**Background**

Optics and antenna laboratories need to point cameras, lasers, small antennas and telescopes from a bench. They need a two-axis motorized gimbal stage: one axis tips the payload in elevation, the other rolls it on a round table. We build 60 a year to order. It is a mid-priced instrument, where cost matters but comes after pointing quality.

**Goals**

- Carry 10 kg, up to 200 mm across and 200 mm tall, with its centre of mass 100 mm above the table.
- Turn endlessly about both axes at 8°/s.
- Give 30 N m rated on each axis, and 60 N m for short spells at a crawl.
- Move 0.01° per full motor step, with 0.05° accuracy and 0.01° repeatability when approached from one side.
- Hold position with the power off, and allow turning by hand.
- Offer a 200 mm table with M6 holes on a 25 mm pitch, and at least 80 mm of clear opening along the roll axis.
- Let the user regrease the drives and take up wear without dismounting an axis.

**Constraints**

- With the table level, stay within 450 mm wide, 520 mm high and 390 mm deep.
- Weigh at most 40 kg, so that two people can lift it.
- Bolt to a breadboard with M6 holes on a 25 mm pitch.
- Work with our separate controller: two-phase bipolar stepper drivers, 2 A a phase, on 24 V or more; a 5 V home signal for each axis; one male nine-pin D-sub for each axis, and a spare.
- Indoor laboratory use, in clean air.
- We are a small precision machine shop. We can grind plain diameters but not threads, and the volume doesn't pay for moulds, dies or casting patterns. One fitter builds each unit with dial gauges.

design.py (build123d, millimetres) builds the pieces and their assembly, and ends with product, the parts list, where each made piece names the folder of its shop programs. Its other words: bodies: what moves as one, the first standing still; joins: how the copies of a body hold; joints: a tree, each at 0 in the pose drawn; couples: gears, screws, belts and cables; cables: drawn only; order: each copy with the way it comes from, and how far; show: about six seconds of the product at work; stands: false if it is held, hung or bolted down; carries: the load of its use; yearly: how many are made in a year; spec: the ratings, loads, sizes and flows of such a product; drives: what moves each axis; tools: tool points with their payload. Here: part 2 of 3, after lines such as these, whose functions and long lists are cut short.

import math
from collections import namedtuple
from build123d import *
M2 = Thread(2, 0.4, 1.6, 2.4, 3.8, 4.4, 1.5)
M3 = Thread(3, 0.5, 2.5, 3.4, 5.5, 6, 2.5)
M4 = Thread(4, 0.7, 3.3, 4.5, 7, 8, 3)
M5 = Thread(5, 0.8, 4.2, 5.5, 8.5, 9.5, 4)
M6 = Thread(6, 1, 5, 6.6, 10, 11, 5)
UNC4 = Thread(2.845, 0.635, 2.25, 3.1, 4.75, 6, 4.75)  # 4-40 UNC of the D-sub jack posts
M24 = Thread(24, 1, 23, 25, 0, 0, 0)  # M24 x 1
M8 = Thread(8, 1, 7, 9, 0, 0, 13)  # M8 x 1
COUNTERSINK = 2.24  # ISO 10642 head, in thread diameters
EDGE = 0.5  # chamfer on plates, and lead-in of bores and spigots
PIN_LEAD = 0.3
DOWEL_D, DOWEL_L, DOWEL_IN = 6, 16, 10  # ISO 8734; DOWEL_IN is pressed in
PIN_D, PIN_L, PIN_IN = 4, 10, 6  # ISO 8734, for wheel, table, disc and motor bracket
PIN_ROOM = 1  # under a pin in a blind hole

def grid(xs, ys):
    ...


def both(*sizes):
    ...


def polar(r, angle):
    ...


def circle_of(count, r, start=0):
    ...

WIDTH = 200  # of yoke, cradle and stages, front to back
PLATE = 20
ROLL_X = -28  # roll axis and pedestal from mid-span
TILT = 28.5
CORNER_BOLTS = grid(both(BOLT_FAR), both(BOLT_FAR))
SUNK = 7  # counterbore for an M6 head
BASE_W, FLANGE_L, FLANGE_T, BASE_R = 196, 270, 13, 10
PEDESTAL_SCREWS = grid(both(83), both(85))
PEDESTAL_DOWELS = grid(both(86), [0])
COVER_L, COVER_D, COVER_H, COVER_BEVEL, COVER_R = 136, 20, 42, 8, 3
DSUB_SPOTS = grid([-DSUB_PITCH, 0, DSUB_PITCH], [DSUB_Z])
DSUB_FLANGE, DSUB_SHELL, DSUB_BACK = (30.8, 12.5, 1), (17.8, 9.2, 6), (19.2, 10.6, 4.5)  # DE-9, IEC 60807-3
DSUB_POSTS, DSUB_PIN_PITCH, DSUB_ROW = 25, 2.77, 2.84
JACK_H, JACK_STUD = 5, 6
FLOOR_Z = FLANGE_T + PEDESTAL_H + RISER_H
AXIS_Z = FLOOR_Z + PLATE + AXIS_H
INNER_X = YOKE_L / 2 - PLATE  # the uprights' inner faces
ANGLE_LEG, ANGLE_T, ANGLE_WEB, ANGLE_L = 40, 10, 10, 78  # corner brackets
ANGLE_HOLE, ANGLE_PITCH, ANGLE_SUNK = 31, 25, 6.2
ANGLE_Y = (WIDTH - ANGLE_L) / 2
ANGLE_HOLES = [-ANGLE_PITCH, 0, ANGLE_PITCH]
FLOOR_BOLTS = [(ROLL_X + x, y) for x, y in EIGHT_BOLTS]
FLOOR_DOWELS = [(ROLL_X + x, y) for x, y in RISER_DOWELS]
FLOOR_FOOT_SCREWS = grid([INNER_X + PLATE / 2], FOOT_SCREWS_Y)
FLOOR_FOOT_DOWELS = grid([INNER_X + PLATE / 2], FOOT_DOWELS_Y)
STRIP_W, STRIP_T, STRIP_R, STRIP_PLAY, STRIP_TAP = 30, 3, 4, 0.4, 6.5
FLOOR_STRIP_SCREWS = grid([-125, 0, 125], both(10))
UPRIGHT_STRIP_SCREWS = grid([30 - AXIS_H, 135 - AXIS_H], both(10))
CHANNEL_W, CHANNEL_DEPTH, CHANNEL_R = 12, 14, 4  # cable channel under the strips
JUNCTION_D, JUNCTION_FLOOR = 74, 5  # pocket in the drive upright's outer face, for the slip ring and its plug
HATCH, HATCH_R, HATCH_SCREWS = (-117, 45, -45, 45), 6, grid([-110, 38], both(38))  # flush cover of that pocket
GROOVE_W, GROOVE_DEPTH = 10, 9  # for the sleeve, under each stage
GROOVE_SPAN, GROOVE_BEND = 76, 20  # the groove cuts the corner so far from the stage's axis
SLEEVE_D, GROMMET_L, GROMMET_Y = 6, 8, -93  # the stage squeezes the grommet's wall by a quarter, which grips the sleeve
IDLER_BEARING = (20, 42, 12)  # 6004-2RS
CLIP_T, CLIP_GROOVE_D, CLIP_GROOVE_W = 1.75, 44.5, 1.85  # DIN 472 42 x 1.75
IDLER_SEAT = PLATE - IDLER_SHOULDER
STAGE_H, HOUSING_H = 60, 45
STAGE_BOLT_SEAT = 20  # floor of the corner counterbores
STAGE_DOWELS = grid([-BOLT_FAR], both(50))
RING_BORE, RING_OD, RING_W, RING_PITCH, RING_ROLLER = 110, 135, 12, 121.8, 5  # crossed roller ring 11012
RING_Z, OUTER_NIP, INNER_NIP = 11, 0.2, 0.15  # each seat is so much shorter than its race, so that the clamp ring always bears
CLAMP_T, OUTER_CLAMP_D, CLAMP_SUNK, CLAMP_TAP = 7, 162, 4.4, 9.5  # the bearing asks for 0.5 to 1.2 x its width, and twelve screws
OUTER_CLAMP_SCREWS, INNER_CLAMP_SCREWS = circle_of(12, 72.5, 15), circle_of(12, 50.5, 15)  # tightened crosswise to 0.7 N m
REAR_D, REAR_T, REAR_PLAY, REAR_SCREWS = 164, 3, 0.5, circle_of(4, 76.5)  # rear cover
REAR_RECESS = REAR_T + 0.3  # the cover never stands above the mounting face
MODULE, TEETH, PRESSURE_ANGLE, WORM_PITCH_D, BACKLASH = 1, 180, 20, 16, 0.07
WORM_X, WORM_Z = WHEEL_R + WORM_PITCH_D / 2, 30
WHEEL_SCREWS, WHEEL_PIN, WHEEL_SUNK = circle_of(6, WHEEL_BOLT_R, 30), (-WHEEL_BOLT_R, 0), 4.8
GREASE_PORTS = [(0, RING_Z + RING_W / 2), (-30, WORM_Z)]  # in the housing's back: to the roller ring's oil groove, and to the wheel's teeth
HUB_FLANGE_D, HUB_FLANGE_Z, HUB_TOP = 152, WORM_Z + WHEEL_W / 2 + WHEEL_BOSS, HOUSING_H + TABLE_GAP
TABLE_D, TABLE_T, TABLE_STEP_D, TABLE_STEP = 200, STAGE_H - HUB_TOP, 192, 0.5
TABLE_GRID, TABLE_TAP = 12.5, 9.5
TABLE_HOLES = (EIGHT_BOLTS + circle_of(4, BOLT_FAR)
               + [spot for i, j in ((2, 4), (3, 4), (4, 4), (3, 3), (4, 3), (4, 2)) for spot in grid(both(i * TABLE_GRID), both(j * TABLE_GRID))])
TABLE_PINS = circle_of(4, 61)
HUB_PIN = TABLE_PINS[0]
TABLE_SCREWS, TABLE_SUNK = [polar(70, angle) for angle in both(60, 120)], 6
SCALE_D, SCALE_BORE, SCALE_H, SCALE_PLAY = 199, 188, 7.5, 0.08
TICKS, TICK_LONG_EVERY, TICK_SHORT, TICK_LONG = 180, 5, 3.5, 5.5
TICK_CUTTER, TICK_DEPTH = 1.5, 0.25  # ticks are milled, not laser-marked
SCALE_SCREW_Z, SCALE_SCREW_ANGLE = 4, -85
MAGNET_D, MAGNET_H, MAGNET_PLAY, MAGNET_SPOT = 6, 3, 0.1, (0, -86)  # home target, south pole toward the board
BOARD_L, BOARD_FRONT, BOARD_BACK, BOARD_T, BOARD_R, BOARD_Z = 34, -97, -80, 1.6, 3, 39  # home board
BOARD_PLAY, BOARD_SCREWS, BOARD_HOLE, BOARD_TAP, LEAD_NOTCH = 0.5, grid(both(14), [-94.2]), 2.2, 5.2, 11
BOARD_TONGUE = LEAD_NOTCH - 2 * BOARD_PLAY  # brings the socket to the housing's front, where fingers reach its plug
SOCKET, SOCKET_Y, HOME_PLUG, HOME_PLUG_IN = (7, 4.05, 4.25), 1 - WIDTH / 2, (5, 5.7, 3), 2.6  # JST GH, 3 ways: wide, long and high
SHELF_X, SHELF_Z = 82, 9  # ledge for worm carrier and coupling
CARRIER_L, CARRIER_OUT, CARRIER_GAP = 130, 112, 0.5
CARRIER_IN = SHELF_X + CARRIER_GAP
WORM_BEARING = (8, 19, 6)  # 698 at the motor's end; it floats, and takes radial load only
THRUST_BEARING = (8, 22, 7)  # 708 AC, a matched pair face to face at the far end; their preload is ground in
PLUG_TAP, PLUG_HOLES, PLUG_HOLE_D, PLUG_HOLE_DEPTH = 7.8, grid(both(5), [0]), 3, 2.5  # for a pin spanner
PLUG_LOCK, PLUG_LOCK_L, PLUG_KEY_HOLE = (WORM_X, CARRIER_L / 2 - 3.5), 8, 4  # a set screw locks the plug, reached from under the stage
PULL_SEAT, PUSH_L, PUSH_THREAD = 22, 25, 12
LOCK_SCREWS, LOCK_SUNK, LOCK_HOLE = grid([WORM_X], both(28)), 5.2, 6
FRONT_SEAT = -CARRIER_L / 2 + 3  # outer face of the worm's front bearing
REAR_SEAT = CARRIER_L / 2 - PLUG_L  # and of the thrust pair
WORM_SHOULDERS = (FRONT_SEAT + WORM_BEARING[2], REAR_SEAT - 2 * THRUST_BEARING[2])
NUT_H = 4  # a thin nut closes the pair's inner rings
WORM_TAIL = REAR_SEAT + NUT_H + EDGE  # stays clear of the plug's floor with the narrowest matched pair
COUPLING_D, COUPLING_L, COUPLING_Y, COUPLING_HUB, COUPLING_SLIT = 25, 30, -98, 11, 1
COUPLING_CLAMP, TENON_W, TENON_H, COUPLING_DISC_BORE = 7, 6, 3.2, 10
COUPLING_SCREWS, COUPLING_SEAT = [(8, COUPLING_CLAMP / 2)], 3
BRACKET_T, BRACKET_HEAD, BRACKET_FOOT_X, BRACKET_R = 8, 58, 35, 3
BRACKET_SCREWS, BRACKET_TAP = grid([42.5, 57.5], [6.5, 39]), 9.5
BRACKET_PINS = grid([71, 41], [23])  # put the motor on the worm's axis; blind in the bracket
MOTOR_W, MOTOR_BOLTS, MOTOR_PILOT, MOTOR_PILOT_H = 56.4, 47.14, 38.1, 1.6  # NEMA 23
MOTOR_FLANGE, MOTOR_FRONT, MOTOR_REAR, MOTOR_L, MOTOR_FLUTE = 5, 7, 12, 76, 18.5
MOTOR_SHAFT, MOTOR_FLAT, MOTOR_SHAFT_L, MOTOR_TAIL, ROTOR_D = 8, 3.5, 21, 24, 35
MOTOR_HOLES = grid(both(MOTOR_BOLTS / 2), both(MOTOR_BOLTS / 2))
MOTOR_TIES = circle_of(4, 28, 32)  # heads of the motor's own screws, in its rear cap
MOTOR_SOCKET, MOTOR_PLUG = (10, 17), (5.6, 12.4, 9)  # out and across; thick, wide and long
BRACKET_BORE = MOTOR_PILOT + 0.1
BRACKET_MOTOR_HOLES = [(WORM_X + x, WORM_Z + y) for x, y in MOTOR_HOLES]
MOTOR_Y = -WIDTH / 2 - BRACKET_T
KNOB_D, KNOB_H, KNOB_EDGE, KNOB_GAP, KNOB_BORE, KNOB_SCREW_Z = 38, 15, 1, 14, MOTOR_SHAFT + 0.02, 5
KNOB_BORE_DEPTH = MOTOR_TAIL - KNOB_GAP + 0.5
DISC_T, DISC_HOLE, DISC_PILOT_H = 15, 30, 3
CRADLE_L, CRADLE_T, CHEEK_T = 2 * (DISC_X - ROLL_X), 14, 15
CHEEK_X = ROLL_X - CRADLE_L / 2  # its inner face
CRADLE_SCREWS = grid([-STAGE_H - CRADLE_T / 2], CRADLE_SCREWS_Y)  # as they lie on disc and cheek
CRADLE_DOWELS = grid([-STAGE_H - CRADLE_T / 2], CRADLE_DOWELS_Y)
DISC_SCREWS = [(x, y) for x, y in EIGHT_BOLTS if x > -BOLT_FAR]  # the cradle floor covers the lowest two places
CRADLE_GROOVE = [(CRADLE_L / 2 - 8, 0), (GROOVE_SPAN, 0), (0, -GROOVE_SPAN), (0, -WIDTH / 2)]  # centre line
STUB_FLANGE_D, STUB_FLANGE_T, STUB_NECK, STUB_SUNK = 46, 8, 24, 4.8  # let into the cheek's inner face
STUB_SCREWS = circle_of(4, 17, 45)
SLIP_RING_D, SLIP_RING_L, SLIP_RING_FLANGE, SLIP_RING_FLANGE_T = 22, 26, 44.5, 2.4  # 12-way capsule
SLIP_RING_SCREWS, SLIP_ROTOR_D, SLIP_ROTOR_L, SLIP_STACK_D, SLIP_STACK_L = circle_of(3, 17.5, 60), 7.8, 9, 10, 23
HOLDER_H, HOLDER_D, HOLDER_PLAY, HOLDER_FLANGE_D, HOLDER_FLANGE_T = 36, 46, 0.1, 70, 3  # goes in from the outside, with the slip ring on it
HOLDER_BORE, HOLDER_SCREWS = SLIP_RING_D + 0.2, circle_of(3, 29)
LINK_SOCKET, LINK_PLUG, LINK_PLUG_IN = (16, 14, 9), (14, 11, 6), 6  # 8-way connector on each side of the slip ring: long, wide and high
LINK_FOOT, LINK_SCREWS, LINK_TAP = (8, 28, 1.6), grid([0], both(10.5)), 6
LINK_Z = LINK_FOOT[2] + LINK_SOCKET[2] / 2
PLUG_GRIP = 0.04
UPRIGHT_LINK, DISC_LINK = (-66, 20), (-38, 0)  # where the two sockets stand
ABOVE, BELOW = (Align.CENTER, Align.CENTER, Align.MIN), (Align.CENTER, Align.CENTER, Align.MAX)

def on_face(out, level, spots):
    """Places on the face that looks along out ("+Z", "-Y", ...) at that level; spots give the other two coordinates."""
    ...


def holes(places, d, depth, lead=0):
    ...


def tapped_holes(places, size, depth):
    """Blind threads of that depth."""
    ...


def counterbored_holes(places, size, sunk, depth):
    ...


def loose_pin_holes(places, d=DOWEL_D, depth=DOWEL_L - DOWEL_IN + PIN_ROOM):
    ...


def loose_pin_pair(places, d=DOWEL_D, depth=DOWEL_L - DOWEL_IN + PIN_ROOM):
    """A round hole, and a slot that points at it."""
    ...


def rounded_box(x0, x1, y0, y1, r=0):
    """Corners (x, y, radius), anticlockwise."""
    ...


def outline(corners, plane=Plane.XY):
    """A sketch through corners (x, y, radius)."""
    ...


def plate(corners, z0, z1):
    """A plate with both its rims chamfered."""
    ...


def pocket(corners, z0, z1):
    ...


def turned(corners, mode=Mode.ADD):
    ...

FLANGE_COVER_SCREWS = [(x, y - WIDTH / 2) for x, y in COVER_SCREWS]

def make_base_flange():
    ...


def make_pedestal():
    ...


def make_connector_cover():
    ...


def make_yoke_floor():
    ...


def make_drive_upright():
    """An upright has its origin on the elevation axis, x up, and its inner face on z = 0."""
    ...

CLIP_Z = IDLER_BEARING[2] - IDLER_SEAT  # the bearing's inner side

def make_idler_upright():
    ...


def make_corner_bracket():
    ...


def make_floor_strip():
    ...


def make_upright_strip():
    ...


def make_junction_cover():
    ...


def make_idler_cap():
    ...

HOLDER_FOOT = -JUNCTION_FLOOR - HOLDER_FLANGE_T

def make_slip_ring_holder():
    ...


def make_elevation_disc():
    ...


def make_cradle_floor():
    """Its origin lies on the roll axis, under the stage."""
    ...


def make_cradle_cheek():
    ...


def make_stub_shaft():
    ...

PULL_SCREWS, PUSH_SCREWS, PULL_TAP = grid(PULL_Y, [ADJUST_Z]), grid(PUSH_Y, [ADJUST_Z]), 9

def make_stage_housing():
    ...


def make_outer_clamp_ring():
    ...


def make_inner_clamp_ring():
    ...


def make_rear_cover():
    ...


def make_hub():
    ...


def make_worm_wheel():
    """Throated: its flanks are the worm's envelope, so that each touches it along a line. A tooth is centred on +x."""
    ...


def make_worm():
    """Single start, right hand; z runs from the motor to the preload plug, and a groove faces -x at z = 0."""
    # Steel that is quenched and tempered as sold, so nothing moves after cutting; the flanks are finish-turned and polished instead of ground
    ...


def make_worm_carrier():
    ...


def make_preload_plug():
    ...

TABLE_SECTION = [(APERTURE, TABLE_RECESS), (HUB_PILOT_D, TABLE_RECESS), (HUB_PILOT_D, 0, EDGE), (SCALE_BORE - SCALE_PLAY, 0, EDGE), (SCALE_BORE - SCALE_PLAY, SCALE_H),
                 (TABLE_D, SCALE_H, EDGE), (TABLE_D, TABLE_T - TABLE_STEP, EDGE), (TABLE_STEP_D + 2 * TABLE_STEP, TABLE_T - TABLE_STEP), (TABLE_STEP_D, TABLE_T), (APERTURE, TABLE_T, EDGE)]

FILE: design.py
def make_table():
    with BuildPart() as table:
        turned(TABLE_SECTION)
        tapped_holes(on_face("+Z", TABLE_T, TABLE_HOLES), M6, TABLE_TAP)
        loose_pin_holes(on_face("+Z", TABLE_T, TABLE_PINS), PIN_D, TABLE_T)
        counterbored_holes(on_face("+Z", TABLE_T, TABLE_SCREWS), M5, TABLE_SUNK, TABLE_T)
        holes(on_face("-Z", 0, [MAGNET_SPOT]), MAGNET_D + MAGNET_PLAY, MAGNET_H)
    return table.part


SCALE_SECTION = [(SCALE_BORE, 0, PIN_LEAD), (SCALE_D, 0), (SCALE_D, SCALE_H, PIN_LEAD), (SCALE_BORE, SCALE_H, EDGE)]
TICK_R = SCALE_D / 2 + TICK_CUTTER / 2 - TICK_DEPTH
TICK_SPOTS = circle_of(TICKS, TICK_R)
SCALE_SCREW = Plane(origin=(*polar(SCALE_D / 2, SCALE_SCREW_ANGLE), SCALE_SCREW_Z), z_dir=(*polar(1, SCALE_SCREW_ANGLE), 0))


def make_scale_ring():
    with BuildPart() as ring:
        turned(SCALE_SECTION)
        holes(on_face("-Z", 0, TICK_SPOTS), TICK_CUTTER, TICK_SHORT)
        holes(on_face("-Z", 0, TICK_SPOTS[::TICK_LONG_EVERY]), TICK_CUTTER, TICK_LONG)
        holes([SCALE_SCREW.location], M3.d, SCALE_D - SCALE_BORE)
    return ring.part


BRACKET_OUTLINE = [(BRACKET_FOOT_X, WORM_Z - BRACKET_HEAD / 2, BRACKET_R), (WORM_X + BRACKET_HEAD / 2, WORM_Z - BRACKET_HEAD / 2, BRACKET_R),
                   (WORM_X + BRACKET_HEAD / 2, WORM_Z + BRACKET_HEAD / 2, BRACKET_R), (WORM_X - BRACKET_HEAD / 2, WORM_Z + BRACKET_HEAD / 2, BRACKET_R),
                   (WORM_X - BRACKET_HEAD / 2, HOUSING_H, 5.5), (BRACKET_FOOT_X, HOUSING_H, BRACKET_R)]


def make_motor_bracket():
    with BuildPart() as bracket:
        plate(BRACKET_OUTLINE, 0, BRACKET_T)
        holes(on_face("+Z", BRACKET_T, [(WORM_X, WORM_Z)]), BRACKET_BORE, BRACKET_T, PIN_LEAD)
        holes(on_face("+Z", BRACKET_T, BRACKET_MOTOR_HOLES), M4.d, BRACKET_T)
        holes(on_face("+Z", BRACKET_T, BRACKET_SCREWS), M6.clear, BRACKET_T)
        loose_pin_pair(on_face("-Z", 0, BRACKET_PINS), PIN_D, PIN_L - PIN_IN + PIN_ROOM)
    return bracket.part


KNOB_SECTION = [(0, -KNOB_H), (KNOB_D, -KNOB_H, KNOB_EDGE), (KNOB_D, 0, KNOB_EDGE), (0, 0)]


def make_knob():
    with BuildPart() as knob:
        turned(KNOB_SECTION)
        holes(on_face("+Z", 0, [(0, 0)]), KNOB_BORE, KNOB_BORE_DEPTH, PIN_LEAD)
        holes(on_face("+X", KNOB_D / 2, [(0, -KNOB_SCREW_Z)]), M4.d, KNOB_D / 2)
    return knob.part


BOARD_OUTLINE = rounded_box(*both(BOARD_L / 2), BOARD_FRONT, BOARD_BACK, BOARD_R)
BOARD_OUTLINE[1:1] = [(-BOARD_TONGUE / 2, BOARD_FRONT, 0), (-BOARD_TONGUE / 2, -WIDTH / 2, 1), (BOARD_TONGUE / 2, -WIDTH / 2, 1), (BOARD_TONGUE / 2, BOARD_FRONT, 0)]


def make_home_board():
    """Carries the Hall switch under the magnet's path, and the socket of the home lead."""
    with BuildPart() as board:
        extrude(outline(BOARD_OUTLINE), amount=BOARD_T)
        holes(on_face("+Z", BOARD_T, BOARD_SCREWS), BOARD_HOLE, BOARD_T)
    return board.part


# ================================================================ bought parts
def make_cap_screw(size, length):
    """ISO 4762."""
    with BuildPart() as screw:
        turned([(0, -length), (size.d, -length, 0.6 * size.pitch), (size.d, 0), (size.head, 0), (size.head, size.d, size.d / 10), (0, size.d)])
        hex_socket(size.key, size.d, 0.55 * size.d)
    return screw.part


def make_countersunk_screw(size, length):
    """ISO 10642."""
    head = COUNTERSINK * size.d
    with BuildPart() as screw:
        turned([(0, -length), (size.d, -length, 0.6 * size.pitch), (size.d, (size.d - head) / 2), (head, 0), (0, 0)])
        hex_socket(size.key - 0.5, 0, 0.44 * size.d)
    return screw.part


def make_set_screw(size, length):
    """ISO 4026."""
    with BuildPart() as screw:
        turned([(0, -length), (size.d, -length, 0.12 * size.d), (size.d, 0), (0, 0)])
        hex_socket(size.d / 2, 0, 0.39 * length)
    return screw.part


def hex_socket(key, top, depth):
    with BuildSketch(Plane.XY.offset(top)) as socket:
        RegularPolygon(key / 2, 6, major_radius=False)
    extrude(socket.sketch, amount=-depth, mode=Mode.SUBTRACT)


def make_dowel(d, length):
    """ISO 8734, m6."""
    with BuildPart() as dowel:
        turned([(0, 0), (d, 0, d / 12), (d, length, d / 12), (0, length)])
    return dowel.part


def make_thin_nut(size, height):
    """ISO 4035."""
    with BuildPart() as nut:
        with BuildSketch():
            RegularPolygon(size.key / 2, 6, major_radius=False)
        extrude(amount=height)
        turned([(size.d, 0), (size.key + 2, 0, 1), (size.key + 2, height, 1), (size.d, height)], Mode.INTERSECT)
    return nut.part


# Grease nipple DIN 71412 A, M6
GREASE_NIPPLE_D = 6  # thread, major diameter
GREASE_NIPPLE_DEEP = 5.5  # length of the thread
GREASE_NIPPLE_AF = 7  # hexagon, across flats
GREASE_NIPPLE_BODY = 3  # height of the hexagon
GREASE_NIPPLE_ANGLE = 0  # the head's lean from the thread's axis
GREASE_NIPPLE_Z = 3  # height at which the head's axis leaves the thread's
GREASE_NIPPLE_OUT = 0  # along the head's axis to its foot
GREASE_NIPPLE_HEAD = 6.5  # diameter of the head's bead, which the coupler grips


def make_grease_nipple_nipple():
    lean = math.radians(GREASE_NIPPLE_ANGLE)
    along = (math.sin(lean), 0, math.cos(lean))
    with BuildPart() as nipple:
        Cylinder(GREASE_NIPPLE_D / 2, GREASE_NIPPLE_DEEP, align=(Align.CENTER, Align.CENTER, Align.MAX))
        chamfer(nipple.edges().group_by(Axis.Z)[0], 0.6)
        with BuildSketch():
            RegularPolygon(GREASE_NIPPLE_AF / 2, 6, major_radius=False, rotation=30)  # a flat faces +x
        extrude(amount=GREASE_NIPPLE_BODY)
        with BuildSketch(Plane(origin=(0, 0, GREASE_NIPPLE_Z), x_dir=(along[2], 0, -along[0]), z_dir=(0, -1, 0))):  # half the head
            f = GREASE_NIPPLE_OUT
            Polygon((0, 0), (3, 0), (3, f), (2.45, f + 1.4), (2.45, f + 2.8), (GREASE_NIPPLE_HEAD / 2, f + 3.8), (GREASE_NIPPLE_HEAD / 2, f + 4.9), (1.6, f + 7.5), (0, f + 7.5), align=None)
        revolve(axis=Axis((0, 0, GREASE_NIPPLE_Z), along))
        with Locations(Plane(origin=(0, 0, GREASE_NIPPLE_Z), x_dir=(along[2], 0, -along[0]), z_dir=along).offset(GREASE_NIPPLE_OUT + 7.5)):
            Cylinder(1, 1, mode=Mode.SUBTRACT)
            with Locations((0, 0, -0.9)):
                Sphere(0.9)  # the ball that closes it
        with Locations((0, 0, -GREASE_NIPPLE_DEEP)):
            Cylinder(1.25, GREASE_NIPPLE_DEEP + GREASE_NIPPLE_Z, align=(Align.CENTER, Align.CENTER, Align.MIN), mode=Mode.SUBTRACT)
    return nipple.part


def make_link_plug(grip=PLUG_GRIP):
    """It lies as it does in its socket, which opens to +x; the rib on top keys it."""
    length, width, height = LINK_PLUG
    with BuildPart() as plug:
        with Locations((LINK_SOCKET[0] / 2 - LINK_PLUG_IN + length / 2, 0, LINK_Z)):
            Box(length, width + grip, height)
            with Locations((0, width / 4, height / 2)):
                Box(length, 1.5, 1.4)
    return plug.part


def make_link_socket():
    """Its foot stands on z = 0."""
    with BuildPart() as socket:
        Box(*LINK_FOOT, align=ABOVE)
        with Locations((0, 0, LINK_Z)):
            Box(*LINK_SOCKET)
        add(make_link_plug(0), mode=Mode.SUBTRACT)
        holes(on_face("+Z", LINK_FOOT[2], LINK_SCREWS), M3.clear, LINK_FOOT[2])
    return socket.part


def make_grommet():
    with BuildPart() as grommet:
        turned([(SLEEVE_D, 0), (GROOVE_W, 0, EDGE), (GROOVE_W, GROMMET_L, EDGE), (SLEEVE_D, GROMMET_L)])
    return grommet.part


def make_home_plug(grip=PLUG_GRIP):
    """Its origin lies in the socket's mouth, on the board; the rib on top keys it."""
    width, length, height = HOME_PLUG
    with BuildPart() as plug:
        with Locations((0, HOME_PLUG_IN - length / 2, SOCKET[2] / 2)):
            Box(width + grip, length, height)
            with Locations((width / 4, 0, height / 2)):
                Box(0.6, length, 0.4)
    return plug.part


def make_home_socket():
    width, length, height = SOCKET
    with BuildPart() as socket:
        Box(width, length, height, align=(Align.CENTER, Align.MIN, Align.MIN))
        add(make_home_plug(0), mode=Mode.SUBTRACT)
    return socket.part


def make_magnet():
    with BuildPart() as magnet:
        turned([(0, 0), (MAGNET_D, 0, 0.15), (MAGNET_D, MAGNET_H, 0.15), (0, MAGNET_H)])
    return magnet.part


def make_ball_bearing_inner(bore, outer, width):
    land = bore + 0.32 * (outer - bore)
    with BuildPart() as ring:
        turned([(bore, 0, 0.3), (land, 0), (land, width), (bore, width, 0.3)])
    return ring.part


def make_ball_bearing_outer(bore, outer, width):
    # The balls and both shields or seals are one with this ring
    land, race = bore + 0.32 * (outer - bore) + 0.1, outer - 0.25 * (outer - bore)
    with BuildPart() as ring:
        turned([(land, 0.3), (race, 0.3), (race, 0), (outer, 0, 0.3), (outer, width, 0.3), (race, width), (race, width - 0.3), (land, width - 0.3)])
    return ring.part


def make_roller_ring_outer():
    """The V is the rollers' track; the groove round its middle takes grease to its oil holes."""
    gap, h, mid = RING_PITCH + 0.5, RING_ROLLER * 0.707, RING_W / 2
    with BuildPart() as ring:
        turned([(gap, 0), (RING_OD, 0, 0.6), (RING_OD, RING_W, 0.6), (gap, RING_W), (gap, mid + h), (gap + 2 * h, mid), (gap, mid - h)])
        turned([(RING_OD - 1.6, mid - 1.2), (RING_OD + 1, mid - 1.2), (RING_OD + 1, mid + 1.2), (RING_OD - 1.6, mid + 1.2)], Mode.SUBTRACT)
    return ring.part


def make_roller_ring_inner():
    # The row of crossed rollers is one ridge on this ring
    gap, h, mid = RING_PITCH - 0.5, RING_ROLLER * 0.707, RING_W / 2
    with BuildPart() as ring:
        turned([(RING_BORE, 0, 0.6), (gap, 0), (gap, mid - h), (RING_PITCH, mid - h), (RING_PITCH + 2 * h, mid), (RING_PITCH, mid + h), (gap, mid + h), (gap, RING_W), (RING_BORE, RING_W, 0.6)])
    return ring.part


def make_circlip():
    """DIN 472, sprung into its groove."""
    r, width, lug, gap, eye = CLIP_GROOVE_D / 2, 4.1, 5.9, 7.1, 2.5
    with BuildPart() as clip:
        with BuildSketch():
            Circle(r)
            with Locations((0, -0.2 * width)):
                Circle(r - 0.8 * width, mode=Mode.SUBTRACT)
            eyes = [polar(r - lug + eye, -90 + angle) for angle in both(19)]
            with Locations(*eyes):
                Circle(eye)
                Circle(eye / 2, mode=Mode.SUBTRACT)
            Rectangle(gap, 2 * r, align=(Align.CENTER, Align.MAX), mode=Mode.SUBTRACT)
        extrude(amount=CLIP_T)
    return clip.part


def motor_section(z):
    """The motor's square, with a ribbed flute in each corner for the flange screws."""
    a, b = MOTOR_W / 2, MOTOR_FLUTE
    corner = [(a, b - 3, 2), (a - 4, b + 0.5, 1.5), (b + 2.5, b, 1), (b + 2, b + 2, 1.5), (b, b + 2.5, 1), (b + 0.5, a - 4, 1.5), (b - 3, a, 2)]
    turns = [(1, 0), (0, 1), (-1, 0), (0, -1)]
    return outline([(c * x - s * y, s * x + c * y, r) for c, s in turns for x, y, r in corner], Plane.XY.offset(z))


def make_motor_front_cap():
    """The flange's face lies on z = 0 and the shaft points to +z."""
    with BuildPart() as cap:
        extrude(outline(rounded_box(*both(MOTOR_W / 2, MOTOR_W / 2), 4)), amount=-MOTOR_FLANGE)
        extrude(motor_section(-MOTOR_FLANGE), amount=MOTOR_FLANGE - MOTOR_FRONT)
        Cylinder(MOTOR_PILOT / 2, MOTOR_PILOT_H, align=ABOVE)
        holes(on_face("+Z", MOTOR_PILOT_H, [(0, 0)]), MOTOR_SHAFT + 0.1, MOTOR_L)
        holes(on_face("+Z", 0, MOTOR_HOLES), 5.2, MOTOR_FLANGE)
    return cap.part


def make_motor_stator():
    with BuildPart() as stator:
        extrude(motor_section(-MOTOR_FRONT), amount=MOTOR_FRONT + MOTOR_REAR - MOTOR_L)
        holes(on_face("+Z", 0, [(0, 0)]), ROTOR_D + 0.4, MOTOR_L)
    return stator.part


PLUG_X = -MOTOR_W / 2 - MOTOR_SOCKET[0] / 2


def make_motor_rear_cap():
    """Its lead socket stands out at -x and opens toward the flange."""
    with BuildPart() as cap:
        extrude(motor_section(-MOTOR_L), amount=MOTOR_REAR)
        with Locations((PLUG_X, 0, -MOTOR_L)):
            Box(*MOTOR_SOCKET, MOTOR_REAR, align=ABOVE)
        with Locations((PLUG_X, 0, MOTOR_REAR - MOTOR_L)):
            Box(*MOTOR_PLUG[:2], MOTOR_PLUG[2] - 3, align=BELOW, mode=Mode.SUBTRACT)
        holes(on_face("-Z", -MOTOR_L, [(0, 0)]), MOTOR_SHAFT + 0.1, MOTOR_REAR)
        holes(on_face("-Z", -MOTOR_L, [(0, 0)]), MOTOR_W - 6, 0.3)
        holes(on_face("-Z", -MOTOR_L, MOTOR_TIES), 4.4, 2.5)
        for tie in on_face("-Z", 2.5 - MOTOR_L, MOTOR_TIES):
            with Locations(tie):
                Cylinder(1.9, 2, align=ABOVE)
        holes(on_face("-Z", 0.5 - MOTOR_L, MOTOR_TIES), 2, 1.2)
    return cap.part


def make_motor_plug():
    with BuildPart() as plug:
        with Locations((PLUG_X, 0, MOTOR_REAR - MOTOR_L + 3)):
            Box(MOTOR_PLUG[0], MOTOR_PLUG[1] + PLUG_GRIP, MOTOR_PLUG[2], align=BELOW)
    return plug.part


def make_motor_rotor():
    """The tail shaft has a flat at +x for the knob's set screw."""
    tail, core = -MOTOR_L - MOTOR_TAIL, (MOTOR_REAR - MOTOR_L + 0.1, -MOTOR_FRONT - 0.1)
    with BuildPart() as rotor:
        turned([(0, tail), (MOTOR_SHAFT, tail, EDGE), (MOTOR_SHAFT, core[0]), (ROTOR_D, core[0]), (ROTOR_D, core[1]), (MOTOR_SHAFT, core[1]), (MOTOR_SHAFT, MOTOR_SHAFT_L, EDGE), (0, MOTOR_SHAFT_L)])
        pocket(rounded_box(MOTOR_FLAT, MOTOR_SHAFT, *both(MOTOR_SHAFT)), tail, tail + 15)
    return rotor.part


def make_coupling():
    """One hub of the Oldham coupling, drawn shut by a screw across its slit; its tenon runs along x."""
    r = COUPLING_D / 2
    with BuildPart() as hub:
        turned([(MOTOR_SHAFT, 0, PIN_LEAD), (COUPLING_D, 0, EDGE), (COUPLING_D, COUPLING_HUB + TENON_H), (MOTOR_SHAFT, COUPLING_HUB + TENON_H)])
        for y in both(TENON_W / 2 + r / 2):
            pocket(rounded_box(-r, r, y - r / 2, y + r / 2), COUPLING_HUB, COUPLING_HUB + TENON_H)
        pocket(rounded_box(0, r, *both(COUPLING_SLIT / 2)), 0, COUPLING_CLAMP)
        pocket(rounded_box(-2, r, -r, r), COUPLING_CLAMP, COUPLING_CLAMP + COUPLING_SLIT)
        counterbored_holes(on_face("-Y", -r, COUPLING_SCREWS), M3, r - COUPLING_SEAT, r)
        holes(on_face("+Y", r, COUPLING_SCREWS), M3.d, r)
    return hub.part


def make_coupling_disc():
    """Slides on both tenons, and so takes up the offset that setting the backlash leaves between worm and motor."""
    r, low, high = COUPLING_D / 2, COUPLING_HUB, COUPLING_L - COUPLING_HUB
    with BuildPart() as disc:
        turned([(COUPLING_DISC_BORE, low), (COUPLING_D - 0.4, low), (COUPLING_D - 0.4, high), (COUPLING_DISC_BORE, high)])
        pocket(rounded_box(-r, r, *both(TENON_W / 2)), low, low + TENON_H + 0.1)
        pocket(rounded_box(*both(TENON_W / 2), -r, r), high - TENON_H - 0.1, high)
    return disc.part


def make_slip_ring_stator():
    """Its flange bears on z = 0."""
    with BuildPart() as stator:
        turned([(0, -SLIP_RING_L), (SLIP_RING_D, -SLIP_RING_L, EDGE), (SLIP_RING_D, 0), (SLIP_RING_FLANGE, 0), (SLIP_RING_FLANGE, SLIP_RING_FLANGE_T), (0, SLIP_RING_FLANGE_T)])
        holes(on_face("+Z", SLIP_RING_FLANGE_T, [(0, 0)]), SLIP_ROTOR_D + 0.1, SLIP_RING_FLANGE_T)
        holes(on_face("+Z", 0, [(0, 0)]), SLIP_STACK_D + 0.1, SLIP_STACK_L + 0.2)
        holes(on_face("+Z", SLIP_RING_FLANGE_T, SLIP_RING_SCREWS), M5.clear, SLIP_RING_FLANGE_T)
    return stator.part


def make_slip_ring_rotor():
    """Its stack of rings is shut in the stator."""
    foot, tip = -SLIP_STACK_L - 0.1, SLIP_RING_FLANGE_T + SLIP_ROTOR_L
    with BuildPart() as rotor:
        turned([(0, foot), (SLIP_STACK_D, foot), (SLIP_STACK_D, -0.1), (SLIP_ROTOR_D, -0.1), (SLIP_ROTOR_D, tip, EDGE), (0, tip)])
    return rotor.part


def d_shape(length, height, z, grow=0):
    """The D of a D-sub, its long side at +y."""
    a, b = length / 2 + grow, height / 2 + grow
    taper = 2 * b * math.tan(math.radians(10))
    return outline([(taper - a, -b, 2.2 + grow), (a - taper, -b, 2.2 + grow), (a, b, 2.2 + grow), (-a, b, 2.2 + grow)], Plane.XY.offset(z))


DSUB_PINS = [(DSUB_PIN_PITCH * (k - 4) / 2, DSUB_ROW / 2 * (-1) ** k) for k in range(9)]


def make_dsub_shell():
    """Its flange bears on z = 0."""
    # Shell, insulator and pins are one solid
    with BuildPart() as shell:
        extrude(outline(rounded_box(*both(DSUB_FLANGE[0] / 2, DSUB_FLANGE[1] / 2), 1)), amount=DSUB_FLANGE[2])
        extrude(d_shape(*DSUB_SHELL[:2], DSUB_FLANGE[2]), amount=DSUB_SHELL[2])
        extrude(d_shape(*DSUB_SHELL[:2], DSUB_FLANGE[2], -0.45), amount=DSUB_SHELL[2], mode=Mode.SUBTRACT)
        extrude(d_shape(*DSUB_BACK[:2], 0), amount=-DSUB_BACK[2])
        holes(on_face("+Z", DSUB_FLANGE[2], grid(both(DSUB_POSTS / 2), [0])), UNC4.clear, DSUB_FLANGE[2])
        with Locations(*on_face("+Z", DSUB_FLANGE[2], DSUB_PINS)):
            Cylinder(0.5, DSUB_SHELL[2] - 1, align=ABOVE)
        with Locations(*on_face("-Z", -DSUB_BACK[2], DSUB_PINS)):
            Cylinder(0.8, 3, align=ABOVE)  # solder cups
    return shell.part


def make_dust_cap():
    with BuildPart() as cap:
        extrude(d_shape(*DSUB_SHELL[:2], 0, 0.8), amount=DSUB_SHELL[2] + 0.8)
        extrude(d_shape(*DSUB_SHELL[:2], 0, -0.02), amount=DSUB_SHELL[2], mode=Mode.SUBTRACT)
    return cap.part


def make_jack_post():
    with BuildPart() as post:
        with BuildSketch():
            RegularPolygon(UNC4.key / 2, 6, major_radius=False, rotation=30)
        extrude(amount=JACK_H)
        Cylinder(UNC4.d / 2, JACK_STUD, align=BELOW)
        holes(on_face("+Z", JACK_H, [(0, 0)]), UNC4.d, JACK_H - 1)
    return post.part


# ================================================================ where things stand
def frame(origin, x_dir, z_dir):
    return Plane(origin=origin, x_dir=x_dir, z_dir=z_dir).location


FLIP = Rot(180, 0, 0)
BASE = Pos(ROLL_X, 0, 0)
PEDESTAL = BASE * Pos(0, 0, FLANGE_T)
COVER = PEDESTAL * Pos(0, -WIDTH / 2, 0)
DSUBS = [COVER * frame((x, -COVER_D, z), (1, 0, 0), (0, -1, 0)) for x, z in DSUB_SPOTS]  # spare, elevation, roll
FLOOR = Pos(0, 0, FLOOR_Z)
DRIVE = frame((INNER_X, 0, AXIS_Z), (0, 0, 1), (-1, 0, 0))
IDLER = frame((-INNER_X, 0, AXIS_Z), (0, 0, 1), (1, 0, 0))

ANGLES = [FLOOR * Location((side * INNER_X, y, PLATE), (0, 0, 90 + 90 * side)) for side in (1, -1) for y in both(ANGLE_Y)]
CRADLE = Location((0, 0, AXIS_Z), (TILT, 0, 0))
CHEEK = CRADLE * frame((CHEEK_X, 0, 0), (0, 0, 1), (1, 0, 0))
ROLL = CRADLE * Pos(ROLL_X, 0, -STAGE_H)
STAGES, TURNS = [DRIVE, ROLL], [-TILT, 0]  # elevation, roll
HUBS = [stage * Rot(0, 0, turn) for stage, turn in zip(STAGES, TURNS)]
TABLES = [hub * Pos(0, 0, HUB_TOP) for hub in HUBS]
DISC = HUBS[0] * Pos(0, 0, STAGE_H)
BRACKETS = [stage * frame((0, -WIDTH / 2, 0), (1, 0, 0), (0, -1, 0)) for stage in STAGES]
WORM_AXES = [stage * frame((WORM_X, 0, WORM_Z), (1, 0, 0), (0, 1, 0)) for stage in STAGES]
WORMS = [axis * Rot(0, 0, -TEETH * turn % 360) for axis, turn in zip(WORM_AXES, TURNS)]
MOTORS = [axis * Pos(0, 0, MOTOR_Y) for axis in WORM_AXES]
COUPLINGS = [axis * Pos(0, 0, COUPLING_Y) for axis in WORM_AXES]
COUPLING_HUBS = [place * end for place in COUPLINGS for end in (Pos(), Pos(0, 0, COUPLING_L) * Rot(0, 0, -90) * FLIP)]  # on the motor, on the worm
ROTORS = [worm * Location((0, 0, MOTOR_Y), (0, 0, turn)) for worm, turn in zip(WORMS, (0, 90))]
KNOBS = [rotor * Pos(0, 0, -MOTOR_L - KNOB_GAP) for rotor in ROTORS]
WORM_BEARINGS = [axis * Pos(0, 0, FRONT_SEAT) for axis in WORM_AXES]
THRUST_BEARINGS = [axis * Pos(0, 0, WORM_SHOULDERS[1] + k * THRUST_BEARING[2]) for axis in WORM_AXES for k in (0, 1)]
SLIP_RING = DRIVE * Pos(0, 0, HOLDER_H)
LINKS = [DRIVE * Pos(*UPRIGHT_LINK, -JUNCTION_FLOOR) * FLIP, DISC * Pos(*DISC_LINK, DISC_T)]  # the stator's side, the rotor's side
SOCKETS = [stage * Pos(0, SOCKET_Y, BOARD_Z + BOARD_T) for stage in STAGES]


def placed(part, places, out, level, spots):
    """Copies of a screw or pin on a face of each of the pieces that stand at places."""
    return [place * spot * part for place in places for spot in on_face(out, level, spots)]


if __name__ == "__main__":
    m6x16, m6x20, m6x25, m6x30 = (make_cap_screw(M6, length) for length in (16, 20, 25, 30))
    m5x10, m5x12, m5x16 = (make_cap_screw(M5, length) for length in (10, 12, 16))
    m4x8, m4x10, m4x12, m4x30 = (make_cap_screw(M4, length) for length in (8, 10, 12, 30))
    m3x6, m3x10, m2x6 = make_cap_screw(M3, 6), make_cap_screw(M3, 10), make_cap_screw(M2, 6)
    flat_m3x8, nut, nipple = make_countersunk_screw(M3, 8), make_thin_nut(M8, NUT_H), make_grease_nipple_nipple()
    set_m5x25, set_m4x12, set_m3x5, set_m3x8 = make_set_screw(M5, PUSH_L), make_set_screw(M4, 12), make_set_screw(M3, 5), make_set_screw(M3, PLUG_LOCK_L)
    grommet, home_socket, home_plug, link_socket, link_plug = make_grommet(), make_home_socket(), make_home_plug(), make_link_socket(), make_link_plug()
    dowel, pin, magnet = make_dowel(DOWEL_D, DOWEL_L), make_dowel(PIN_D, PIN_L), make_magnet()
    corner_bracket, dsub, jack_post = make_corner_bracket(), make_dsub_shell(), make_jack_post()
    housing, hub, wheel, table, scale_ring = make_stage_housing(), make_hub(), make_worm_wheel(), make_table(), make_scale_ring()
    outer_race, inner_race = make_roller_ring_outer(), make_roller_ring_inner()
    outer_clamp, inner_clamp, rear_cover, board = make_outer_clamp_ring(), make_inner_clamp_ring(), make_rear_cover(), make_home_board()
    worm, carrier, plug, coupling, bracket, knob = make_worm(), make_worm_carrier(), make_preload_plug(), make_coupling(), make_motor_bracket(), make_knob()
    worm_outer, worm_inner = make_ball_bearing_outer(*WORM_BEARING), make_ball_bearing_inner(*WORM_BEARING)
    thrust_outer, thrust_inner, coupling_disc = make_ball_bearing_outer(*THRUST_BEARING), make_ball_bearing_inner(*THRUST_BEARING), make_coupling_disc()
    front_cap, stator, rear_cap, motor_plug, rotor = make_motor_front_cap(), make_motor_stator(), make_motor_rear_cap(), make_motor_plug(), make_motor_rotor()
    assembly = Compound(children=[
        BASE * make_base_flange(),  # Base flange-1
        PEDESTAL * make_pedestal(),  # Pedestal-1
        *placed(dowel, [BASE], "+Z", FLANGE_T - DOWEL_IN, PEDESTAL_DOWELS),  # Base dowel
        *placed(m6x16, [BASE], "-Z", SUNK, PEDESTAL_SCREWS),  # Pedestal screw
        COVER * make_connector_cover(),  # Connector cover-1
        *placed(m4x12, [BASE], "-Z", SUNK, FLANGE_COVER_SCREWS),  # Cover screw
        *[place * dsub for place in DSUBS],  # D-sub connector
        *placed(jack_post, DSUBS, "+Z", DSUB_FLANGE[2], grid(both(DSUB_POSTS / 2), [0])),  # Jack post
        DSUBS[0] * Pos(0, 0, DSUB_FLANGE[2]) * make_dust_cap(),  # Dust cap-1
        *placed(dowel, [FLOOR], "+Z", -DOWEL_IN, FLOOR_DOWELS),  # Riser dowel
        FLOOR * make_yoke_floor(),  # Yoke floor-1
        *placed(m6x25, [FLOOR], "+Z", PLATE - SUNK, FLOOR_BOLTS),  # Floor screw
        *placed(dowel, [FLOOR], "-Z", PLATE + DOWEL_IN, FLOOR_FOOT_DOWELS),  # Foot dowel
        *placed(m6x25, [FLOOR], "-Z", SUNK, FLOOR_FOOT_SCREWS),  # Foot screw
        DRIVE * make_drive_upright(),  # Drive upright-1
        IDLER * make_idler_upright(),  # Idler upright-1
        *[place * corner_bracket for place in ANGLES],  # Corner bracket
        *placed(m6x16, ANGLES, "+Z", ANGLE_T - ANGLE_SUNK, grid([ANGLE_HOLE], ANGLE_HOLES)),  # Corner floor screw
        *placed(m6x16, ANGLES, "+X", ANGLE_T - ANGLE_SUNK, grid(ANGLE_HOLES, [ANGLE_HOLE])),  # Corner upright screw
        FLOOR * Pos(0, 0, PLATE - STRIP_T) * make_floor_strip(),  # Floor strip-1
        *placed(flat_m3x8, [FLOOR], "+Z", PLATE, FLOOR_STRIP_SCREWS),  # Floor strip screw
        DRIVE * Pos(0, 0, -STRIP_T) * make_upright_strip(),  # Upright strip-1
        *placed(flat_m3x8, [DRIVE], "+Z", 0, UPRIGHT_STRIP_SCREWS),  # Upright strip screw
        IDLER * Pos(0, 0, -IDLER_SEAT) * make_ball_bearing_outer(*IDLER_BEARING),  # Idler bearing outer ring-1
        IDLER * Pos(0, 0, -IDLER_SEAT) * make_ball_bearing_inner(*IDLER_BEARING),  # Idler bearing inner ring-1
        IDLER * Pos(0, 0, CLIP_Z) * make_circlip(),  # Circlip-1
        IDLER * Pos(0, 0, -PLATE) * FLIP * make_idler_cap(),  # Idler cap-1
        DRIVE * make_slip_ring_holder(),  # Slip ring holder-1
        *placed(m4x8, [DRIVE], "-Z", HOLDER_FOOT, HOLDER_SCREWS),  # Holder screw
        SLIP_RING * make_slip_ring_stator(),  # Slip ring stator-1
        SLIP_RING * make_slip_ring_rotor(),  # Slip ring rotor-1
        *placed(m5x10, [SLIP_RING], "+Z", SLIP_RING_FLANGE_T, SLIP_RING_SCREWS),  # Slip ring screw
        *[place * link_socket for place in LINKS],  # Slip ring socket
        *[place * link_plug for place in LINKS],  # Slip ring plug
        *placed(m3x6, LINKS, "+Z", LINK_FOOT[2], LINK_SCREWS),  # Socket screw
        DRIVE * Pos(0, 0, STRIP_T - PLATE) * FLIP * make_junction_cover(),  # Junction cover-1
        *placed(flat_m3x8, [DRIVE], "-Z", -PLATE, HATCH_SCREWS),  # Junction cover screw
        DISC * make_elevation_disc(),  # Elevation disc-1
        *placed(pin, [DISC], "-Z", PIN_IN, [HUB_PIN]),  # Disc pin
        *placed(m6x16, [DISC], "+Z", DISC_T - SUNK, DISC_SCREWS),  # Disc screw
        ROLL * make_cradle_floor(),  # Cradle floor-1
        CHEEK * make_cradle_cheek(),  # Cradle cheek-1
        *placed(dowel, [DISC], "-Z", DISC_T + DOWEL_IN, CRADLE_DOWELS),  # Cradle dowel
        *placed(dowel, [CHEEK], "-Z", DOWEL_IN, CRADLE_DOWELS),  # Cradle dowel
        *placed(m6x20, [DISC], "-Z", SUNK, CRADLE_SCREWS),  # Cradle screw
        *placed(m6x20, [CHEEK], "-Z", SUNK - CHEEK_T, CRADLE_SCREWS),  # Cradle screw
        CHEEK * make_stub_shaft(),  # Stub shaft-1
        *placed(m4x10, [CHEEK], "+Z", -STUB_SUNK, STUB_SCREWS),  # Stub screw
        *[stage * housing for stage in STAGES],  # Stage housing
        *placed(dowel, STAGES, "+Z", -DOWEL_IN, STAGE_DOWELS),  # Stage dowel
        *placed(m6x30, STAGES, "+Z", STAGE_BOLT_SEAT, CORNER_BOLTS),  # Stage screw
        *placed(grommet, STAGES, "+Y", GROMMET_Y, [(0, -GROOVE_DEPTH / 2)]),  # Grommet
        *[stage * Pos(0, 0, RING_Z) * outer_race for stage in STAGES],  # Roller bearing outer ring
        *[place * Pos(0, 0, RING_Z) * inner_race for place in HUBS],  # Roller bearing inner ring
        *[stage * Pos(0, 0, RING_Z + RING_W) * outer_clamp for stage in STAGES],  # Outer clamp ring
        *placed(m4x10, STAGES, "+Z", RING_Z + RING_W + CLAMP_T - CLAMP_SUNK, OUTER_CLAMP_SCREWS),  # Outer clamp screw
        *[place * hub for place in HUBS],  # Hub
        *[place * Pos(0, 0, WORM_Z) * wheel for place in HUBS],  # Worm wheel
        *placed(m4x10, HUBS, "+Z", HUB_TOP - WHEEL_SUNK, WHEEL_SCREWS),  # Wheel screw
        *placed(pin, HUBS, "-Z", HUB_FLANGE_Z + PIN_IN, [WHEEL_PIN]),  # Wheel pin
        *[place * Pos(0, 0, RING_Z) * FLIP * inner_clamp for place in HUBS],  # Inner clamp ring
        *placed(m4x10, HUBS, "-Z", RING_Z - CLAMP_T + CLAMP_SUNK, INNER_CLAMP_SCREWS),  # Inner clamp screw
        *[stage * Pos(0, 0, REAR_RECESS) * FLIP * rear_cover for stage in STAGES],  # Rear cover
        *placed(flat_m3x8, STAGES, "-Z", REAR_RECESS - REAR_T, REAR_SCREWS),  # Rear cover screw
        *[stage * Pos(0, 0, BOARD_Z) * board for stage in STAGES],  # Home board
        *[place * home_socket for place in SOCKETS],  # Home socket
        *[place * home_plug for place in SOCKETS],  # Home plug
        *placed(m2x6, STAGES, "+Z", BOARD_Z + BOARD_T, BOARD_SCREWS),  # Board screw
        *[place * table for place in TABLES],  # Table
        *placed(pin, TABLES, "+Z", -PIN_IN, [HUB_PIN]),  # Table pin
        *placed(m5x16, TABLES, "+Z", TABLE_T - TABLE_SUNK, TABLE_SCREWS),  # Table screw
        *placed(magnet, TABLES, "+Z", 0, [MAGNET_SPOT]),  # Home magnet
        *[place * scale_ring for place in TABLES],  # Scale ring
        *[place * SCALE_SCREW.offset(5 - (SCALE_D - SCALE_BORE + SCALE_PLAY) / 2).location * set_m3x5 for place in TABLES],  # Scale screw
        *[stage * carrier for stage in STAGES],  # Worm carrier
        *[place * worm for place in WORMS],  # Worm
        *[place * worm_outer for place in WORM_BEARINGS],  # Worm bearing outer ring
        *[place * worm_inner for place in WORM_BEARINGS],  # Worm bearing inner ring
        *[place * thrust_outer for place in THRUST_BEARINGS],  # Thrust bearing outer ring
        *[place * thrust_inner for place in THRUST_BEARINGS],  # Thrust bearing inner ring
        *[place * Pos(0, 0, REAR_SEAT) * nut for place in WORMS],  # Worm nut
        *placed(nipple, STAGES, "+Y", WIDTH / 2, GREASE_PORTS),  # Grease nipple
        *[axis * Pos(0, 0, REAR_SEAT) * plug for axis in WORM_AXES],  # Preload plug
        *placed(set_m3x8, STAGES, "-Z", WORM_Z - M24.d / 2 - PLUG_LOCK_L, [PLUG_LOCK]),  # Plug lock screw
        *placed(m4x30, STAGES, "+X", CARRIER_IN + PULL_SEAT, PULL_SCREWS),  # Pull screw
        *placed(set_m5x25, STAGES, "+X", SHELF_X + PUSH_L, PUSH_SCREWS),  # Push screw
        *placed(m5x12, STAGES, "-Z", LOCK_SUNK, LOCK_SCREWS),  # Lock screw
        *[place * coupling for place in COUPLING_HUBS],  # Coupling
        *[place * coupling_disc for place in COUPLINGS],  # Coupling disc
        *placed(m3x10, COUPLING_HUBS, "-Y", -COUPLING_SEAT, COUPLING_SCREWS),  # Coupling screw
        *[place * bracket for place in BRACKETS],  # Motor bracket
        *placed(pin, BRACKETS, "+Z", -PIN_IN, BRACKET_PINS),  # Bracket pin
        *placed(m6x16, BRACKETS, "+Z", BRACKET_T, BRACKET_SCREWS),  # Bracket screw
        *[place * front_cap for place in MOTORS],  # Motor front cap
        *[place * stator for place in MOTORS],  # Motor stator
        *[place * rear_cap for place in MOTORS],  # Motor rear cap
        *[place * motor_plug for place in MOTORS],  # Motor plug
        *[place * rotor for place in ROTORS],  # Motor rotor
        *placed(m4x12, MOTORS, "-Z", -MOTOR_FLANGE, MOTOR_HOLES),  # Motor screw
        *[place * knob for place in KNOBS],  # Knob
        *placed(set_m4x12, KNOBS, "+X", MOTOR_FLAT + 12, [(0, -KNOB_SCREW_Z)]),  # Knob screw
    ])


# ================================================================ product
def point(place, *xyz):
    return [round(v, 3) for v in (place * Pos(*xyz)).position]


def way(place, *xyz):
    return [round(v, 6) for v in (place * Pos(*xyz)).position - place.position]


def copies(name, count=1, batch=0):
    """The names of a batch of copies; in the stages, batch 0 is the elevation's and 1 the roll's."""
    return [f"{name}-{batch * count + k + 1}" for k in range(count)]


def of_stage(k, *items):
    return [copy for item in items for copy in (copies(item, 1, k) if isinstance(item, str) else copies(*item, k))]


def put(names, place, direction, travel):
    return {"put": names, "from": way(place, *direction), "travel": travel}


UP, DOWN, FRONT, BACK, LEFT, RIGHT = (0, 0, 1), (0, 0, -1), (0, -1, 0), (0, 1, 0), (-1, 0, 0), (1, 0, 0)
AXES = ["elevation", "roll"]
MOTOR_PARTS = ["Motor front cap", "Motor stator", "Motor rear cap"]
STAGE_FIXED = ["Stage housing", ("Stage dowel", 2), ("Stage screw", 4), "Roller bearing outer ring", "Outer clamp ring", ("Outer clamp screw", 12), "Rear cover",
               ("Rear cover screw", 4), "Home board", ("Board screw", 2), "Worm carrier", "Worm bearing outer ring", ("Thrust bearing outer ring", 2), "Preload plug",
               ("Pull screw", 2), ("Push screw", 2), ("Lock screw", 2), "Motor bracket", ("Bracket screw", 4), ("Bracket pin", 2), *MOTOR_PARTS, "Motor plug",
               ("Motor screw", 4), "Plug lock screw", "Home socket", "Home plug", "Grommet", ("Grease nipple", 2)]
STAGE_TURNING = ["Table", "Hub", "Roller bearing inner ring", "Worm wheel", ("Wheel screw", 6), "Inner clamp ring", ("Inner clamp screw", 12), "Table pin",
                 ("Table screw", 4), "Home magnet", "Scale ring", "Scale screw", "Wheel pin"]
STAGE_WORM = ["Worm", "Worm bearing inner ring", ("Thrust bearing inner ring", 2), "Worm nut", ("Coupling", 2), "Coupling disc", ("Coupling screw", 2),
              "Motor rotor", "Knob", "Knob screw"]
# The slip ring's rotor is taken round by its own short lead, as such capsules are meant to be; the socket on the disc anchors that lead.
CRADLE_PARTS = ["Cradle floor", "Elevation disc", "Disc pin", ("Disc screw", 6), "Cradle cheek", ("Cradle dowel", 4), ("Cradle screw", 8), "Stub shaft",
                ("Stub screw", 4), "Idler bearing inner ring", "Slip ring rotor"]
ROTOR_LINK = ["Slip ring socket", "Slip ring plug", ("Socket screw", 2)]


def stage_steps(k):
    """One worm stage, built on the bench, with synthetic PTFE gear grease on the wheel and medium threadlocker on all screws but those that set the mesh and the scale."""
    stage, name = STAGES[k], AXES[k]

    def step(direction, travel, *items, place=stage):
        return put(of_stage(k, *items), place, direction, travel)

    def group(part, first, *steps):
        return {"group": f"{name} {part}", "steps": [{"put": of_stage(k, first)}, *steps]}

    def bearing(kind, number, direction, travel):
        return put([f"{kind} bearing {ring} ring-{number}" for ring in ("inner", "outer")], stage, direction, travel)

    return {"group": f"{name} stage", "steps": [
        {"put": of_stage(k, "Stage housing")},
        step(UP, 45, "Roller bearing outer ring", "Roller bearing inner ring"),
        step(UP, 30, "Outer clamp ring"),
        step(UP, 40, ("Outer clamp screw", 12)),
        group("hub", "Hub", step(DOWN, 15, "Wheel pin"), step(DOWN, 35, "Worm wheel"), step(UP, 25, ("Wheel screw", 6)), step(UP, 15, "Table pin")),
        put([f"@{name} hub"], stage, UP, 45),
        step(DOWN, 15, "Inner clamp ring"),
        step(DOWN, 20, ("Inner clamp screw", 12)),  # the wheel is now dialled true to 0.01 from the open shelf, as the hub turns, and its screws are tightened
        step(DOWN, 10, "Rear cover"),
        step(DOWN, 15, ("Rear cover screw", 4)),
        group("carrier", "Worm carrier",
              group("worm", "Worm", bearing("Worm", k + 1, FRONT, 35), bearing("Thrust", 2 * k + 1, BACK, 25), bearing("Thrust", 2 * k + 2, BACK, 15),
                    step(BACK, 10, "Worm nut")),
              put([f"@{name} worm"], stage, BACK, 150),
              step(BACK, 15, "Preload plug"),
              step(DOWN, 15, "Plug lock screw")),
        put([f"@{name} carrier"], stage, RIGHT, 35),
        step(RIGHT, 40, ("Push screw", 2)),
        step(RIGHT, 45, ("Pull screw", 2)),
        step(DOWN, 25, ("Lock screw", 2)),
        group("board", "Home board", step(UP, 10, "Home socket")),
        put([f"@{name} board"], stage, UP, 20),
        step(UP, 20, ("Board screw", 2)),
        group("table", "Table", step(DOWN, 10, "Home magnet"), step(DOWN, 15, "Scale ring"), step(UP, 10, "Scale screw", place=TABLES[k] * SCALE_SCREW.location)),
        put([f"@{name} table"], stage, UP, 20),
        step(UP, 30, ("Table screw", 4)),
        step(BACK, 10, ("Grease nipple", 2)),
        step(FRONT, 40, ("Coupling", 2), "Coupling disc"),
        step(FRONT, 15, ("Bracket pin", 2)),
        step(FRONT, 20, "Motor bracket"),
        step(FRONT, 25, ("Bracket screw", 4)),
        step(FRONT, 35, *MOTOR_PARTS, "Motor rotor"),
        step(FRONT, 90, ("Motor screw", 4)),
        *[put([f"Coupling screw-{n + 1}"], COUPLING_HUBS[n], FRONT, 40) for n in (2 * k, 2 * k + 1)],
        step(FRONT, 20, "Knob"),
        step(RIGHT, 25, "Knob screw", place=KNOBS[k])]}


def plug_steps(k):
    """The sleeve lies in its groove before the stage goes on, and is plugged in from outside."""
    return [put(of_stage(k, "Motor plug"), STAGES[k], BACK, 10), put(of_stage(k, "Home plug"), STAGES[k], FRONT, 10)]


def corner_steps(batch, direction):
    return [put(copies("Corner bracket", 2, batch), FLOOR, direction, 50),
            put(copies("Corner floor screw", 6, batch), FLOOR, UP, 45),
            put(copies("Corner upright screw", 6, batch), FLOOR, direction, 45)]


def cable(d, body, corners):
    """A lead along straight runs between the corners, with bends of three diameters' radius."""
    corners, through = [Vector(corner) for corner in corners], []
    runs = [b - a for a, b in zip(corners, corners[1:])]
    through.append((corners[0], runs[0]))
    for corner, before, after in zip(corners[1:], runs, runs[1:]):
        reach = 3 * d * math.tan(math.radians(before.get_angle(after)) / 2)
        through += [(corner - before.normalized() * reach, before), (corner + after.normalized() * reach, after)]
    through.append((corners[-1], runs[-1]))
    return {"d": d, "finish": "black rubber", "through": [[body, [round(v, 2) for v in p], [round(v, 3) for v in run.normalized()]] for p, run in through]}


SLEEVE_Y, SLEEVE_Z, SPLICE_X = -WIDTH / 2 - 12, 23, 44  # the sleeve passes between the bracket's screws
HOME_LEAD_D, RING_LEAD_D = 3, 5


def sleeve(k):
    """From the motor's plug, between the bracket's screws and along the housing to the groove under the stage."""
    x = WORM_X + PLUG_X
    corners = ((x, MOTOR_Y - MOTOR_L + MOTOR_REAR + 3, WORM_Z), (x - 1, SLEEVE_Y, SLEEVE_Z), (14, SLEEVE_Y, SLEEVE_Z), (0, SLEEVE_Y, -GROOVE_DEPTH / 2))
    return [point(STAGES[k], *p) for p in corners]


def home_lead(k):
    """From its plug down the housing's front and along it to the bracket, where it enters the sleeve."""
    z, lane = BOARD_Z + BOARD_T + SOCKET[2] / 2, SLEEVE_Z + 5
    corners = ((0, SOCKET_Y + HOME_PLUG_IN - HOME_PLUG[1], z), (0, SLEEVE_Y + 1, z), (7, SLEEVE_Y + 1, lane), (32, SLEEVE_Y + 1, lane), (SPLICE_X, SLEEVE_Y, SLEEVE_Z + 2))
    return [point(STAGES[k], *p) for p in corners]


def to_base(d, side, start, socket):
    """From start below the axis down the upright's channel, along the floor's, and by a service loop in the pedestal to the solder cups of a connector."""
    depth, y = CHANNEL_DEPTH - d / 2 - 0.1, side * (CHANNEL_W - d - 0.2) / 2
    x, z, loop = INNER_X + depth, FLOOR_Z + PLATE - depth, ROLL_X + side * 58
    cup_x, cup_y, cup_z = point(DSUBS[socket], 0, 0, -DSUB_BACK[2] - 3)
    return [(x, y, AXIS_Z - start), (x, y, z), (ROLL_X, y, z), (ROLL_X, y, cup_z), (loop, y, cup_z), (loop, -50, cup_z), (cup_x, -80, cup_z), (cup_x, cup_y, cup_z)]


def link_ends(k):
    """Where the leads leave a slip ring connector: the socket's back and the plug's."""
    return [point(LINKS[k], x, 0, LINK_Z) for x in (-LINK_SOCKET[0] / 2, LINK_SOCKET[0] / 2 - LINK_PLUG_IN + LINK_PLUG[0])]


def under_elevation_stage():
    """Along the groove in the drive upright to its channel."""
    side = (SLEEVE_D + 0.2 - CHANNEL_W) / 2
    return [point(DRIVE, 0, -GROOVE_SPAN, -GROOVE_DEPTH / 2), point(DRIVE, -GROOVE_SPAN - side, side, -GROOVE_DEPTH / 2 - 1)]


def under_roll_stage():
    """Along the groove in the cradle floor, and up beside the disc to the socket on it."""
    groove = [(x, y, -GROOVE_DEPTH / 2) for x, y in (*CRADLE_GROOVE[2:0:-1], (CRADLE_L / 2 - LINK_Z, 0))]
    return [point(ROLL, *p) for p in groove] + link_ends(1)[:1]


def stator_lead():
    """Out of the holder's bore and across the junction pocket to its plug."""
    z = -JUNCTION_FLOOR - LINK_Z
    return [point(SLIP_RING, 0, 0, -SLIP_RING_L), point(DRIVE, 0, 0, z - 2), point(DRIVE, -38, UPRIGHT_LINK[1], z), link_ends(0)[1]]


def rotor_lead():
    """Through the hole in the disc, and down its face to its plug."""
    return [point(SLIP_RING, 0, 0, SLIP_RING_FLANGE_T + SLIP_ROTOR_L), point(DISC, 0, 0, DISC_T + LINK_Z), link_ends(1)[1]]


def made(*names, material="aluminium 6061-T6", finish="black anodised", **more):
    return {name: {"folder": name.lower().replace(" ", "_"), "material": material, "finish": finish, **more} for name in names}


def thread(male, size, start, end):
    return {"male": male, "d": size.d, "pitch": size.pitch, "from": start, "to": end}


def bought(what, *names, **more):
    return {name: {"bought": what, **more} for name in names}


def screws(what, *names):
    return bought(what, *names, finish="stainless steel")


MOTOR = "NEMA 23 stepper motor, 56 x 76, double shaft 8, 1.8 deg, bipolar, 2 A a phase, 1.9 N m"
ROLLER_RING = "crossed roller bearing 110 x 135 x 12, split outer ring, preloaded (CC0), class P5, 24.1 kN static"
THRUST_PAIR = "angular contact ball bearing 708 AC, 8 x 22 x 7, 25 deg, universally matched, light preload, 1.4 kN static"
OLDHAM = "clamping Oldham coupling 25 x 30, bores 8 and 8, 3 N m, 1.5 mm offset"
SLIP_RING_UNIT = "capsule slip ring 22 mm with flange, 12 ways, 2 A, 240 V"

product = {
    "name": "Two-axis elevation and roll gimbal",
    "yearly": 60,
    "pieces": {
        **made("Base flange", "Pedestal", "Connector cover", "Yoke floor", "Drive upright", "Idler upright", "Corner bracket", "Idler cap", "Slip ring holder",
               "Elevation disc", "Cradle floor", "Cradle cheek", "Stage housing", "Hub", "Table", "Scale ring", "Motor bracket", "Knob"),
        **made("Worm carrier", threads=[thread(False, M24, [WORM_X, CARRIER_L / 2, WORM_Z], [WORM_X, CARRIER_L / 2 - PLUG_TAP, WORM_Z])]),
        **made("Floor strip", "Upright strip", "Rear cover", "Junction cover", material="aluminium 5052-H32"),
        **made("Outer clamp ring", "Inner clamp ring", material="structural steel S355", finish="blackened steel"),
        **made("Stub shaft", material="stainless steel 303", finish="stainless steel"),
        **made("Worm wheel", material="phosphor bronze", finish="bronze"),
        **made("Worm", material="alloy steel 42CrMo4", finish="ground steel", threads=[thread(True, M8, [0, 0, REAR_SEAT], [0, 0, WORM_TAIL])]),
        **made("Home board", material="FR4", finish="black plastic"),
